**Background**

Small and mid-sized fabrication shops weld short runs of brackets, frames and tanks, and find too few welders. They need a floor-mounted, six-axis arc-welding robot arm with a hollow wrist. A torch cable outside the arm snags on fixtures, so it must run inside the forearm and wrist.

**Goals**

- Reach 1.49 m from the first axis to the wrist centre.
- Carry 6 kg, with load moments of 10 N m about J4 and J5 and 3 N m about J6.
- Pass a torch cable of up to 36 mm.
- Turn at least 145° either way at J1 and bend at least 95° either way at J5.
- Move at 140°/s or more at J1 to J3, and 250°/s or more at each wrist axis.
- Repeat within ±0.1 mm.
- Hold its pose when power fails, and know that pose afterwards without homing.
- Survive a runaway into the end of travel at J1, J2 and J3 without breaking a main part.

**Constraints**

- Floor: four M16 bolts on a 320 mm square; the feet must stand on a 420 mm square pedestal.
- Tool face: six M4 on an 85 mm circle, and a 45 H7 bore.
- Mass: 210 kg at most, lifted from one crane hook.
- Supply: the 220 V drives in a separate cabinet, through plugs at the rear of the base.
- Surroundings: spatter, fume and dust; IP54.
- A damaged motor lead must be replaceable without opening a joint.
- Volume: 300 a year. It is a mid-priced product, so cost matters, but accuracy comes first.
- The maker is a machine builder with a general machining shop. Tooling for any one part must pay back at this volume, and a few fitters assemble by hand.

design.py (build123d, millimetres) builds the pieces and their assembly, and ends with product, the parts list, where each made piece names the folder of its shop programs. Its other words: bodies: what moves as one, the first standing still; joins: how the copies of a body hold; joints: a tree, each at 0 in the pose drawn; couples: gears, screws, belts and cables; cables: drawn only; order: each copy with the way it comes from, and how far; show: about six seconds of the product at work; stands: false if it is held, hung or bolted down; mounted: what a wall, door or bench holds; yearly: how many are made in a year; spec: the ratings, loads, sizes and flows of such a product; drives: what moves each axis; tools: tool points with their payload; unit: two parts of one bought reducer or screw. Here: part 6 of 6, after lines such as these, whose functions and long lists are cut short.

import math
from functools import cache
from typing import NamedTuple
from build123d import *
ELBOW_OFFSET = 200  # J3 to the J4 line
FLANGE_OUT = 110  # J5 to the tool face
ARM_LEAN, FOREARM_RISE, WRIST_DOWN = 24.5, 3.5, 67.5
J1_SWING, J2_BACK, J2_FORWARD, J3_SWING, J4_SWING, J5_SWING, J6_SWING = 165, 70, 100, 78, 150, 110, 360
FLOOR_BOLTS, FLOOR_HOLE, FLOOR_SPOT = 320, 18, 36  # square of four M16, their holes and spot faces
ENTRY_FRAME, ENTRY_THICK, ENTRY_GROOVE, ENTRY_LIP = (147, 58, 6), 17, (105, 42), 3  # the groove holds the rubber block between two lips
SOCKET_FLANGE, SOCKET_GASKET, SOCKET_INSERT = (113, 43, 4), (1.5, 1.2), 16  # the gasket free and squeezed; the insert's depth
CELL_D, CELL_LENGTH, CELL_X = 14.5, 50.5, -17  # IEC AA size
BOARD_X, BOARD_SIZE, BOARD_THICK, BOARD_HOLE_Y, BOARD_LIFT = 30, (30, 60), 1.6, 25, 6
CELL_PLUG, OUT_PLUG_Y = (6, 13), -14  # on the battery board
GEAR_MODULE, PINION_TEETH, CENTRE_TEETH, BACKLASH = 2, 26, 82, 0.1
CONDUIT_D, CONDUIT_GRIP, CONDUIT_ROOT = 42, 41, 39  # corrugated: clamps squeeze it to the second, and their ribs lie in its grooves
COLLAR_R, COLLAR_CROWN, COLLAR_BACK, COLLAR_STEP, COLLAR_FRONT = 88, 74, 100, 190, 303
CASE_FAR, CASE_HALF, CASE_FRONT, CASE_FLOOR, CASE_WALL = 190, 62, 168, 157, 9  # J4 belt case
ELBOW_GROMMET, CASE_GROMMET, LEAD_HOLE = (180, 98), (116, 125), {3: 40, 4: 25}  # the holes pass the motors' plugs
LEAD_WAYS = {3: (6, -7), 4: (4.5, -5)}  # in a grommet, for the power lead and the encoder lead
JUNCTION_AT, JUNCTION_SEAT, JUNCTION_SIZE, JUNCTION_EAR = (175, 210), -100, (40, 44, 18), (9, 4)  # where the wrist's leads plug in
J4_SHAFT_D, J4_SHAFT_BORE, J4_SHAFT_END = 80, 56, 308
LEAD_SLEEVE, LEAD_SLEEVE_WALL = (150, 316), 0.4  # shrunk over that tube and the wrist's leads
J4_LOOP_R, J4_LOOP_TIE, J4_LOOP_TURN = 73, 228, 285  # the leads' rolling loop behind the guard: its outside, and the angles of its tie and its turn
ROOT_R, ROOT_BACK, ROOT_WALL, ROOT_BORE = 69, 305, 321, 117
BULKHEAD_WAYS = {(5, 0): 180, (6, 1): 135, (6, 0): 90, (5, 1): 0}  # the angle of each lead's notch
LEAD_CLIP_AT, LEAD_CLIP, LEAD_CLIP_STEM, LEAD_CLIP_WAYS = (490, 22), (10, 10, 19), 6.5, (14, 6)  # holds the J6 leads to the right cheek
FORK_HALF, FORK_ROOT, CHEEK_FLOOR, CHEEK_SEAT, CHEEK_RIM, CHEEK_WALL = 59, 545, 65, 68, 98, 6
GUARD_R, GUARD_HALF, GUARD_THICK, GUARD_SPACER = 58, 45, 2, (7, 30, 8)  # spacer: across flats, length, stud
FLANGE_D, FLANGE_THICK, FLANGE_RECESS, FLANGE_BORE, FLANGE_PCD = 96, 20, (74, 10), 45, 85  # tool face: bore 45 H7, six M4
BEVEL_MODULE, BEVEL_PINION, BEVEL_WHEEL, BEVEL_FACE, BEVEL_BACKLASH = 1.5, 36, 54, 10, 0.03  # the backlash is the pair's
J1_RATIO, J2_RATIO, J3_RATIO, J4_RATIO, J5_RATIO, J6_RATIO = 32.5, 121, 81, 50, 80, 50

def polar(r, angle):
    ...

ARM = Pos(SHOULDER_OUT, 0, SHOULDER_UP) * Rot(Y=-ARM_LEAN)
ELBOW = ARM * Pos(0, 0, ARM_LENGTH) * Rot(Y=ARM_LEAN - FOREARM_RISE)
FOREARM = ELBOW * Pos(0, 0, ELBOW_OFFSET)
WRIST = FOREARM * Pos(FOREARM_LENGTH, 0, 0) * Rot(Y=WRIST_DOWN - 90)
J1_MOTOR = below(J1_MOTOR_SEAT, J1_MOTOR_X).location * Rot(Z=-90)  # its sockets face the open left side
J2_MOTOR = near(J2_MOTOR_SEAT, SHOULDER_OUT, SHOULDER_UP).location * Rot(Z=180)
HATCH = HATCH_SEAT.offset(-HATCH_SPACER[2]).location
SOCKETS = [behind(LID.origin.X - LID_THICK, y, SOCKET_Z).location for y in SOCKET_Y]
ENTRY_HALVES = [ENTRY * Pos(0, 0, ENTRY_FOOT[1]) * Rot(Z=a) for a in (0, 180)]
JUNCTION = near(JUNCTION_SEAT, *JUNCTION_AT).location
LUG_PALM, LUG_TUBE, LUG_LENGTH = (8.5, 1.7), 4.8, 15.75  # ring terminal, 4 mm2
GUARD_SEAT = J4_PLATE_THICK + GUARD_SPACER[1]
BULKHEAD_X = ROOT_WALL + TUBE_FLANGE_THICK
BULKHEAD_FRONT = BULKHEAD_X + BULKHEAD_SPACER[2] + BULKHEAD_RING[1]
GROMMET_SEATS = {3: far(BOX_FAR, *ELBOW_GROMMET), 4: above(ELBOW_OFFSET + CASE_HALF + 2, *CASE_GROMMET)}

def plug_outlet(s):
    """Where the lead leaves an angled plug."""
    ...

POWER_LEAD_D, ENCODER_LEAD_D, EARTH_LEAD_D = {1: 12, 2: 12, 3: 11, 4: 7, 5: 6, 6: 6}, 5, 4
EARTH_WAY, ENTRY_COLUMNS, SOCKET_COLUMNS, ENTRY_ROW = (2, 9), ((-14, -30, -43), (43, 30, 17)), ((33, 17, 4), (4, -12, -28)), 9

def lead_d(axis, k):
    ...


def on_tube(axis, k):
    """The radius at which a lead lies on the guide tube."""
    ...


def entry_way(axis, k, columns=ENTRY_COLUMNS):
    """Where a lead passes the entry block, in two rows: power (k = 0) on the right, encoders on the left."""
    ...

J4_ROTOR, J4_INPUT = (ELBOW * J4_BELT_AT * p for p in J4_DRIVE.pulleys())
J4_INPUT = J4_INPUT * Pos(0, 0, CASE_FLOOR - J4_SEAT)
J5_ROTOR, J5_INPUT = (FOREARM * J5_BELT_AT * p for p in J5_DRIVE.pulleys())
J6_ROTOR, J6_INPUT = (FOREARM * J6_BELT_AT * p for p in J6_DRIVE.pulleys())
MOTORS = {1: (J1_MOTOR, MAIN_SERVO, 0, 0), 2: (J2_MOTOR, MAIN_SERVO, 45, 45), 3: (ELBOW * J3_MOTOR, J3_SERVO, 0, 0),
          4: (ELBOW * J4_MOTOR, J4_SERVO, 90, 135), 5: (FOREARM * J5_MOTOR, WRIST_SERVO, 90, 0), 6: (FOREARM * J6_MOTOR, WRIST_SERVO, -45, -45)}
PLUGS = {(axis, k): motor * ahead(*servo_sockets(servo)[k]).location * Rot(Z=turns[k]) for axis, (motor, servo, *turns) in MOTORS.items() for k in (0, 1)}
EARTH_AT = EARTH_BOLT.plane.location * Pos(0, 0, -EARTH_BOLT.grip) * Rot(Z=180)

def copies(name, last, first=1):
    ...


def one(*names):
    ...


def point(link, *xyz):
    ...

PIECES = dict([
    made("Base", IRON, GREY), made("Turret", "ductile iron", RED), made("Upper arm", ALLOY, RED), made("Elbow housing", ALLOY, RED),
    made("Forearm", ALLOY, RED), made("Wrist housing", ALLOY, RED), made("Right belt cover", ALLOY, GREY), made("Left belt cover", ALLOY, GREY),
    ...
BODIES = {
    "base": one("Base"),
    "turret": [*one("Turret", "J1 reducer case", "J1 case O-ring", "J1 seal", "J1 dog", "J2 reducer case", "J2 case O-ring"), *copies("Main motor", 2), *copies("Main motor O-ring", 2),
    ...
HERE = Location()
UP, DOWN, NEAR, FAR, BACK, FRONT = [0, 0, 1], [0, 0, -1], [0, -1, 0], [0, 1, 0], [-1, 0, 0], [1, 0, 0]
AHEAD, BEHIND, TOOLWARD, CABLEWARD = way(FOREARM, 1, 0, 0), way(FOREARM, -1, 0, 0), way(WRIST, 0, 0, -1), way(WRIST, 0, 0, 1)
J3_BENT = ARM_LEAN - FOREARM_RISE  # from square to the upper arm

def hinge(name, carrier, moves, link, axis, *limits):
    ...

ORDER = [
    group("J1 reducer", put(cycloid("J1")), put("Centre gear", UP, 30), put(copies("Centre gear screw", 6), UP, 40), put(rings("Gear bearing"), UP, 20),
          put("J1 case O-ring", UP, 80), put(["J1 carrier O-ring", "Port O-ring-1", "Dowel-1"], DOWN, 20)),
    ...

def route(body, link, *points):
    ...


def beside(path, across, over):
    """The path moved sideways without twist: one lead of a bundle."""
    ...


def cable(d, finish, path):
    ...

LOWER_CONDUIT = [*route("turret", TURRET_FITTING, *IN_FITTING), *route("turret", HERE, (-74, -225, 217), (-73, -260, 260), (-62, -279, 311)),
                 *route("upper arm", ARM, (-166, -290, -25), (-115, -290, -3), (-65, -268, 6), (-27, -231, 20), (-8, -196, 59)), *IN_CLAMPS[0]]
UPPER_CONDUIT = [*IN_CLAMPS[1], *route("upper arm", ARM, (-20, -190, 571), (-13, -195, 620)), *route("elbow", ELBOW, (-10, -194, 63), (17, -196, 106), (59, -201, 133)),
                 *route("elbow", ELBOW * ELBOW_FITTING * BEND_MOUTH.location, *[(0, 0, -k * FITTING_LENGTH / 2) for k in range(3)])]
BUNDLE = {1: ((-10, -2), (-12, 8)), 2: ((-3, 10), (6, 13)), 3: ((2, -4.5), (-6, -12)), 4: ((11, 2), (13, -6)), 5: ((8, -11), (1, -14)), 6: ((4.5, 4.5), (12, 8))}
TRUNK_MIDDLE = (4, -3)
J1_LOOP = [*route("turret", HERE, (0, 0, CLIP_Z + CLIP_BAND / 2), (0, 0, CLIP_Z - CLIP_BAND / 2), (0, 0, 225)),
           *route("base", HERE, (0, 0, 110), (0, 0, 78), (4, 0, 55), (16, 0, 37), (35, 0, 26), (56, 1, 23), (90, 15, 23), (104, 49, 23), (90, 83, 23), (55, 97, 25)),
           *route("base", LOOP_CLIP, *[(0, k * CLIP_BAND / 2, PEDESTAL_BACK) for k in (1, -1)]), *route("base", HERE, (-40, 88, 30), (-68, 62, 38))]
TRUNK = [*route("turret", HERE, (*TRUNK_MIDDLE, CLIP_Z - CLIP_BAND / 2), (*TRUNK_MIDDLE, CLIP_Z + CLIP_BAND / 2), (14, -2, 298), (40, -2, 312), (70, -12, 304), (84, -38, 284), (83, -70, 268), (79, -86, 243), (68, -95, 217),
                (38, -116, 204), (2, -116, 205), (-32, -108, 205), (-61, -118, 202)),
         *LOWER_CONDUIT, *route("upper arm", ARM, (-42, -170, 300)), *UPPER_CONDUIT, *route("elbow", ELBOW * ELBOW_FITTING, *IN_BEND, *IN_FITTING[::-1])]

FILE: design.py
GUARDED_X = (COLLAR_BACK + CASE_FLOOR - GUARD_SEAT - GUARD_THICK) / 2  # half way between the rear cover and the belt guard
WRIST_LEADS, LOOP_ENDS = list(BULKHEAD_WAYS), (115, 75, 55, 20)  # the angle at which each leaves the J4 loop, to run along the guide tube
# Their ways through the window from the cable box; x is counted from the layer of the loop in which each lies
LOOP_ENTRIES = [[(20, -102, 3), (10, -82, 6), (5, -68, -10)], [(19, -101, 11), (9, -78, 13), (5, -64, -5)], [(19, -101, 13), (9, -79, 7), (5, -68, -11)], [(18, -100, 21), (8, -75, 13), (4, -63, -7)]]


def plug_in(body, axis, k):
    """The last stretch of a lead, straight into its plug on the motor."""
    x, y, z = plug_outlet(MOTORS[axis][1])
    return route(body, PLUGS[axis, k], (x + 4, y, z), (x, y, z))

def through_grommet(axis, k):
    return route("elbow", ELBOW * GROMMET_SEATS[axis].location, *[(0, LEAD_WAYS[axis][k], z) for z in (-7, 1.5)])


def from_socket(k, contact, hole):
    """From the back of a socket's insert, through the entry block."""
    return [*route("base", SOCKETS[k], *[(contact[0], -contact[1], -SOCKET_INSERT - z) for z in (0, 3)]),
            *route("base", ENTRY_HALVES[0], *[(hole[0], -hole[1], z) for z in (ENTRY_THICK, ENTRY_THICK - ENTRY_LIP, ENTRY_LIP, -4)])]


def lead(axis, k, *rest):
    x, y = BUNDLE[axis][k]
    return cable(lead_d(axis, k), "black rubber", [*from_socket(k, entry_way(axis, k, SOCKET_COLUMNS), entry_way(axis, k)), *beside(J1_LOOP, y, x)[::-1], *rest])


def turret_lead(axis, k, *points):
    return lead(axis, k, *route("turret", HERE, *points), *plug_in("turret", axis, k))


def arm_lead(axis, k, *rest):
    x, y = BUNDLE[axis][k]
    return lead(axis, k, *beside(TRUNK, y - TRUNK_MIDDLE[1], TRUNK_MIDDLE[0] - x)[2:], *rest)


def j3_lead(k, *points):
    x, z = ELBOW_GROMMET
    return arm_lead(3, k, *route("elbow", ELBOW, (x - 3, -105, z + 26 - 8 * k), (x, -10, z - LEAD_WAYS[3][k])), *through_grommet(3, k), *route("elbow", ELBOW, *points), *plug_in("elbow", 3, k))


def j4_lead(k, *points):
    """Into the belt case, and behind the guard over the wrist's leads to its grommet."""
    x, y = GUARDED_X + 3.5 - 7.5 * k, CASE_GROMMET[1] + LEAD_WAYS[4][k]
    inside = [(168, -116, 141 + 8 * k), (146 - 4 * k, -116 - 7 * k, 172), (134 - 8 * k, -122 - 4 * k, 204), (130 - 7 * k, -108, 227), (125 - 6 * k, -82, 231), (x + 3 + 3 * k, -56, 236)]
    over = [(x, y, ELBOW_OFFSET + z) for y, z in (*[polar(64, a) for a in (120, 90, 60)], (60, 39), (88, 22), (y - 16, 22), (y - 3, 38))]
    return arm_lead(4, k, *route("elbow", ELBOW, *inside, *over), *through_grommet(4, k), *route("elbow", ELBOW, *points), *plug_in("elbow", 4, k))


def junction_way(n, end):
    return route("elbow", ELBOW * JUNCTION, *[(end * (JUNCTION_SIZE[0] / 2 + x), 9 * (n - 1.5), JUNCTION_SIZE[2] / 2) for x in (3, 0)[::end]])


def to_junction(n):
    x, z = JUNCTION_AT[0] + JUNCTION_SIZE[0] / 2, JUNCTION_AT[1] + 9 * (n - 1.5)
    return arm_lead(*WRIST_LEADS[n], *route("elbow", ELBOW, (x - 6 + 3 * n, -112, 146 - 4 * n), (x + 20 + 5 * n, -109, 172), (x + 17 + 4 * n, -109, z - 7 - 2 * n)), *junction_way(n, 1))


def wrist_lead(axis, k, *points):
    """From the connector into a rolling loop behind the guard, and on along the guide tube to the bulkhead. At 150 degrees either way, the loop's turn has rolled 48 at most."""
    n, out, d, hub = WRIST_LEADS.index((axis, k)), BULKHEAD_WAYS[axis, k], lead_d(axis, k), on_tube(axis, k)
    layer, inset, end = GUARDED_X + 3.8 - 6.3 * (n // 2), k * (lead_d(axis, 0) + 0.2), LOOP_ENDS[n]
    outer, inner = J4_LOOP_R - d / 2 - inset, hub + inset
    middle = Vector(polar((outer + inner) / 2, J4_LOOP_TURN))
    window = [(layer + x, y, z) for x, y, z in LOOP_ENTRIES[n]]
    rolling = [*[polar(outer, a) for a in (J4_LOOP_TIE - 20, J4_LOOP_TIE, J4_LOOP_TURN - 25)], *[tuple(middle + polar((outer - inner) / 2, J4_LOOP_TURN + a))[:2] for a in range(0, 181, 45)]]
    wound = [polar(min(inner, hub + 0.12 * (a - end - 50)), a) for a in range(end + 50, J4_LOOP_TURN - 9, 20)[::-1]]
    leaving = [(layer + x, *polar(hub, end + a)) for x, a in ((3, 24), (10, 6), (20, 0))]
    along = [(LEAD_SLEEVE[0] + share * (J4_SHAFT_END - LEAD_SLEEVE[0]), *polar(hub, end + share * (out - end))) for share in (0, 0.25, 0.5, 0.75, 1)]
    held = [(x, *polar(hub, out)) for x in (ROOT_WALL, BULKHEAD_X, BULKHEAD_FRONT - 2, BULKHEAD_FRONT)]
    return cable(d, "black rubber", [*junction_way(n, -1), *route("elbow", FOREARM, *window, *[(layer, *p) for p in rolling]),
                                     *route("forearm", FOREARM, *[(layer, *p) for p in wound], *leaving, *along, *held, *points), *plug_in("forearm", axis, k)])


def in_lead_clip(k):
    return [(LEAD_CLIP_AT[0] + x, LEAD_CLIP_WAYS[k] - FORK_HALF, LEAD_CLIP_AT[1]) for x in (-20, -5, 5)]


# Supply, from the cabinet (left out) through the two sockets on the base:
#   motor rail, 220 V three-phase from each axis' own drive: J1, J2 11 A (33 A peak), J3 8 A (24), J4 2.8 A (8), J5, J6 1.6 A (5)
#     cores of 2.5 mm2 to J1 and J2, 1.5 to J3, 0.75 to J4 and 0.5 to J5 and J6; J1 to J3 take the socket's nine 40 A poles, the other phases and the brakes 21 of its 10 A poles
#   earth, from the power socket's frame: one core in each power lead to its motor, and a lead of its own to the earth screw under the base
#   brake rail, 24 V 3 A from the cabinet's brake supply: one pair in each power lead, switched by that drive's brake output
#   encoder rail, 5 V 0.2 A from each drive, with its serial data and the thermistor: one encoder lead to each motor, six of the socket's 48 poles each
#   backup rail, 3.6 V 0.3 mA from the two cells through the battery board to the encoder socket, and on in each encoder lead
#   The fuses are in the cabinet; the stop buttons are on cabinet and pendant, and cut the drives (safe torque off) and the brake rail, so that all six brakes close.
# Each lead is drawn as one sheath, the two-core leads of the backup rail too, and the conduits as smooth hoses
# Between entry block and sockets the sheaths are stripped, and 0.2 m of loose cores lets the lid be laid down; they are drawn straight
CABLES = [
    cable(CONDUIT_D, "#45464c plastic", LOWER_CONDUIT), cable(CONDUIT_D, "#45464c plastic", UPPER_CONDUIT),
    turret_lead(1, 0, (-14, 6, 310), (-18, 38, 354), (-25, 72, 376), (-42, 92, 378.5)),
    turret_lead(1, 1, (-26, 14, 315), (-33, 36, 380), (-42, 66, 417)),
    turret_lead(2, 0, (-5, 20, 305), (-9, 52, 352), (0, 88, 395)),
    turret_lead(2, 1, (2, 24, 298), (-6, 56, 336), (-3, 84, 372), (14, 125, 394)),
    j3_lead(0, (171, 78, 92), (145, 90, 89), (112, 88, 75)),
    j3_lead(1, (170, 84, 105), (135, 116, 100), (92, 128, 78)),
    j4_lead(0, (122, 129.5, 282), (145, 129.5, 289), (205, 129.5, 270)),
    j4_lead(1, (123, 119, 281), (142, 116, 287), (205, 103, 277), (255, 98, 267)),
    *[to_junction(n) for n in range(len(WRIST_LEADS))],
    wrist_lead(5, 0, (353, -33, 6), (362, -46, 26), (364, -43, 48)),
    wrist_lead(5, 1, (346, 27, 1), (358, 26, 10)),
    wrist_lead(6, 0, (352, -4, 26), (385, -22, 20), (430, -40, 20), *in_lead_clip(0), (517, -38, 23)),
    wrist_lead(6, 1, (352, -22, 19), (385, -35, 17), (430, -50, 20), *in_lead_clip(1), (519, -53, 25)),
    cable(EARTH_LEAD_D, "#9bbf2a rubber", [*from_socket(0, (39, 0), EARTH_WAY), *route("base", HERE, (-120, 1, 71)),
                                           *route("base", EARTH_AT, (LUG_LENGTH + 16, 0, LUG_TUBE), (LUG_LENGTH, 0, LUG_TUBE / 2))]),
    *[cable(2, "red rubber", route("base", HATCH, (CELL_X + k * CELL_D / 2, CELL_LENGTH / 2, CELL_D / 2), (CELL_X + k * CELL_D / 2 + 3, 31, 14), (6, 24 + 2 * k, 26), *[(BOARD_X + k * CELL_PLUG[0], CELL_PLUG[1], z) for z in (24, BOARD_LIFT + BOARD_THICK)])) for k in (-1, 1)],
    cable(2, "red rubber", [*route("base", HATCH, *[(BOARD_X, OUT_PLUG_Y, z) for z in (BOARD_LIFT + BOARD_THICK, 20)], (BOARD_X - 3, OUT_PLUG_Y + 12, 38)),
                            *route("base", SOCKETS[1], *[(35, -8, -SOCKET_INSERT - z) for z in (8, 0)])]),
]

product = {
    "name": "Six-axis arc-welding robot arm, 1.49 m, 6 kg",
    "yearly": 300,
    "pieces": PIECES,
    "bodies": BODIES,
    "joins": [[f"{a}-1" if a[-1].isalpha() else a, f"{b}-1", "press"] for a, b in (
        ("J1 seal", "Turret"), ("J3 lead grommet", "Elbow housing"), ("J4 lead grommet", "Elbow housing"), ("Guide seal", "Guide flange"),
        ("Sleeve bush-1", "Cable sleeve"), ("Sleeve bush-2", "Cable sleeve"), ("J1 buffer", "J1 stop"), ("Dog dowel", "Turret"), ("Gear bearing outer ring", "Turret"), ("Gear bearing inner ring", "Centre gear"),
        ("J4 bearing outer ring", "Elbow housing"), ("J4 bearing inner ring", "J4 shaft"), ("J4 seal", "Elbow housing"), ("J4 liner", "J4 shaft"),
        ("Pinion bearing inner ring", "Bevel pinion"), ("J6 seal", "Bearing cap"), ("Tube seal", "Wrist housing"),
        *[(post, "Battery hatch") for post in copies("Board standoff", 2) + copies("Cell standoff", 2)],
        *[(nut, "Connector box") for nut in copies("Clinch nut", 4)], *[(nut, "Connector panel") for nut in copies("Clinch nut", 13, 5)], ("Clinch nut-14", "Elbow side cover"),
        *[(plug, "Forearm") for plug in copies("Blanking plug", 4)], *[(plug, "Base") for plug in copies("Blanking plug", 8, 5)],
        ("Dowel-1", "J1 reducer carrier"), ("Dowel-2", "J2 reducer carrier"), ("Dowel-3", "J3 reducer carrier"), ("Dowel-4", "J4 shaft"), ("Dowel-5", "Spindle"))] + [
        ["Snap ring-1", "Bevel pinion-1", "snap"], ["Lead clip-1", "Forearm-1", "snap"], ["Guide tube-1", "Tube flange-1", "weld"], ["Loop tie-1", "Belt guard-1", "tie"]] + [[a, f"{b}-1", "glue"] for a, b in (
        ("Cell pad-1", "Cell clamp"), ("Hatch gasket-1", "Connector box"), ("Lid gasket-1", "Connector panel"), ("Lead sleeve-1", "Guide tube"), ("Box trim-1", "Connector box"),
        *[(strip, "Battery hatch") for strip in copies("Cell strip", 4)],
        ("Box sealant-1", "Base"), ("Box sealant-1", "Connector box"), ("Box sealant-1", "Connector panel"), ("Connector panel-1", "Connector box"), ("Connector box-1", "Base"), ("Hood sealant-1", "Base"), ("Hood sealant-1", "Connector box"))],
    # The ranges are the controller's. Past them a dog meets a block at J1 (167), J2 (72 back, 104 forward) and J3 (79.5), each through a buffer; J4 to J6 have no stops.
    "joints": [
        hinge("J1", "base", "turret", HERE, UP, -J1_SWING, J1_SWING),
        hinge("J2", "turret", "upper arm", ARM, FAR, ARM_LEAN - J2_BACK, ARM_LEAN + J2_FORWARD),
        hinge("J3", "upper arm", "elbow", ELBOW, FAR, -J3_SWING - J3_BENT, J3_SWING - J3_BENT),
        hinge("J4", "elbow", "forearm", FOREARM, AHEAD, -J4_SWING, J4_SWING),
        hinge("J5", "forearm", "wrist", WRIST, FAR, -J5_SWING - WRIST_DOWN, J5_SWING - WRIST_DOWN),
        hinge("J6", "wrist", "flange", WRIST, TOOLWARD, -J6_SWING, J6_SWING),
        hinge("J1 input", "turret", "J1 input", HERE, UP), hinge("J1 rotor", "turret", "J1 rotor", J1_MOTOR, UP),
        hinge("J2 rotor", "turret", "J2 rotor", J2_MOTOR, FAR), hinge("J3 rotor", "elbow", "J3 rotor", ELBOW, FAR),
        hinge("J4 input", "elbow", "J4 input", J4_INPUT, AHEAD), hinge("J4 rotor", "elbow", "J4 rotor", J4_ROTOR, AHEAD),
        hinge("J5 input", "forearm", "J5 input", J5_INPUT, FAR), hinge("J5 rotor", "forearm", "J5 rotor", J5_ROTOR, FAR),
        hinge("J6 pinion", "wrist", "J6 pinion", WRIST, FAR),
        hinge("J6 input", "forearm", "J6 input", J6_INPUT, FAR), hinge("J6 rotor", "forearm", "J6 rotor", J6_ROTOR, FAR),
    ],
    "couples": [
        {"follows": "J1 input", "drive": "J1", "ratio": -J1_RATIO, "between": one("J1 reducer input", "J1 reducer carrier"), "unit": True},
        {"follows": "J1 rotor", "drive": "J1 input", "ratio": -CENTRE_TEETH / PINION_TEETH, "between": one("J1 pinion", "Centre gear")},
        {"follows": "J2 rotor", "drive": "J2", "ratio": J2_RATIO, "between": one("J2 reducer input", "J2 reducer carrier"), "unit": True},
        {"follows": "J3 rotor", "drive": "J3", "ratio": -J3_RATIO, "between": one("J3 reducer input", "J3 reducer carrier"), "unit": True},
        {"follows": "J4 input", "drive": "J4", "ratio": -J4_RATIO, "between": one("J4 wave generator", "J4 reducer output"), "unit": True},
        {"follows": "J4 rotor", "drive": "J4 input", "between": one("Motor pulley", "J4 pulley"), "belt": "J4 belt-1"},
        {"follows": "J5 input", "drive": "J5", "ratio": -J5_RATIO, "between": one("J5 wave generator", "J5 reducer output"), "unit": True},
        {"follows": "J5 rotor", "drive": "J5 input", "between": ["Motor pulley-2", "Wrist pulley-1"], "belt": "J5 belt-1"},
        {"follows": "J6 pinion", "drive": "J6", "ratio": -BEVEL_WHEEL / BEVEL_PINION, "between": one("Bevel pinion", "Bevel wheel")},
        # The J6 reducer stands in the forearm, so its input follows J5 as well, and the controller makes up for that
        {"follows": "J6 input", "drive": "J5", "ratio": -J6_RATIO, "between": one("J6 wave generator", "J6 reducer output"), "unit": True},
        {"follows": "J6 input", "drive": "J6 pinion", "ratio": -J6_RATIO, "between": one("J6 wave generator", "J6 reducer output"), "unit": True},
        {"follows": "J6 rotor", "drive": "J6 input", "between": ["Motor pulley-3", "Wrist pulley-2"], "belt": "J6 belt-1"},
    ],
    # Each rating is the lower of the reducer's own and of motor x ratio x efficiency (0.8 cycloidal, 0.7 strain wave, 0.95 bevel); the motors' peak is threefold.
    # At full speed the motors turn 2900, 3230, 4000, 5940, 4590 and 5830 rpm. The speeds are those of one axis alone: J5 at full speed takes 2870 rpm
    # of the J6 motor, and where the two add up the controller slows the move to keep that motor under 6000.
    "drives": [
        {"joint": "J1", "by": one("Main motor", "Main rotor"), "rated": 490, "peak": 1225, "speed": 170, "brake": True},
        {"joint": "J2", "by": ["Main motor-2", "Main rotor-2"], "rated": 615, "peak": 1850, "speed": 160, "brake": True},
        {"joint": "J3", "by": one("J3 motor", "J3 rotor"), "rated": 310, "peak": 930, "speed": 296, "brake": True},
        {"joint": "J4", "by": one("J4 motor", "J4 rotor"), "rated": 60, "peak": 105, "speed": 285, "brake": True},
        {"joint": "J5", "by": ["Wrist motor-1", "Wrist rotor-1"], "rated": 22, "peak": 43, "speed": 295, "brake": True},
        {"joint": "J6", "by": ["Wrist motor-2", "Wrist rotor-2"], "rated": 22, "peak": 48, "speed": 400, "brake": True, "with": "J5"},
    ],
    "tools": [{"on": "Tool flange-1", "at": point(WRIST, 0, 0, -FLANGE_OUT), "payload_kg": 6}],
    "cables": CABLES,
    "order": ORDER,
    "show": [
        {"move": {"J1": -50, "J2": 45, "J3": -25, "J4": 35, "J5": -15, "J6": -90}, "seconds": 1.6},
        {"move": {"J1": 0, "J2": 35, "J3": -8, "J4": 0, "J5": -10, "J6": 90}, "seconds": 1.3},
        {"move": {"J1": 50, "J2": 45, "J3": -25, "J4": -35, "J5": -15, "J6": 280}, "seconds": 1.3},
        {"move": {"J1": 25, "J2": 10, "J3": -30, "J4": -80, "J5": -110, "J6": 120}, "seconds": 1},
        {"move": {"J1": 0, "J2": 0, "J3": 0, "J4": 0, "J5": 0, "J6": 0}, "seconds": 1.2},
    ],
    "stands": False,
    "mounted": ["Base-1"],
    "spec": {"grams": 188000, "volts": 220, "ip": 54, "mates": [["Base-1", f"holes {FLOOR_BOLTS}"], ["Tool flange-1", f"PCD {FLANGE_PCD}"]],
             "loads": [{"on": "Tool flange-1", "newtons": 60, "way": DOWN}]},
}
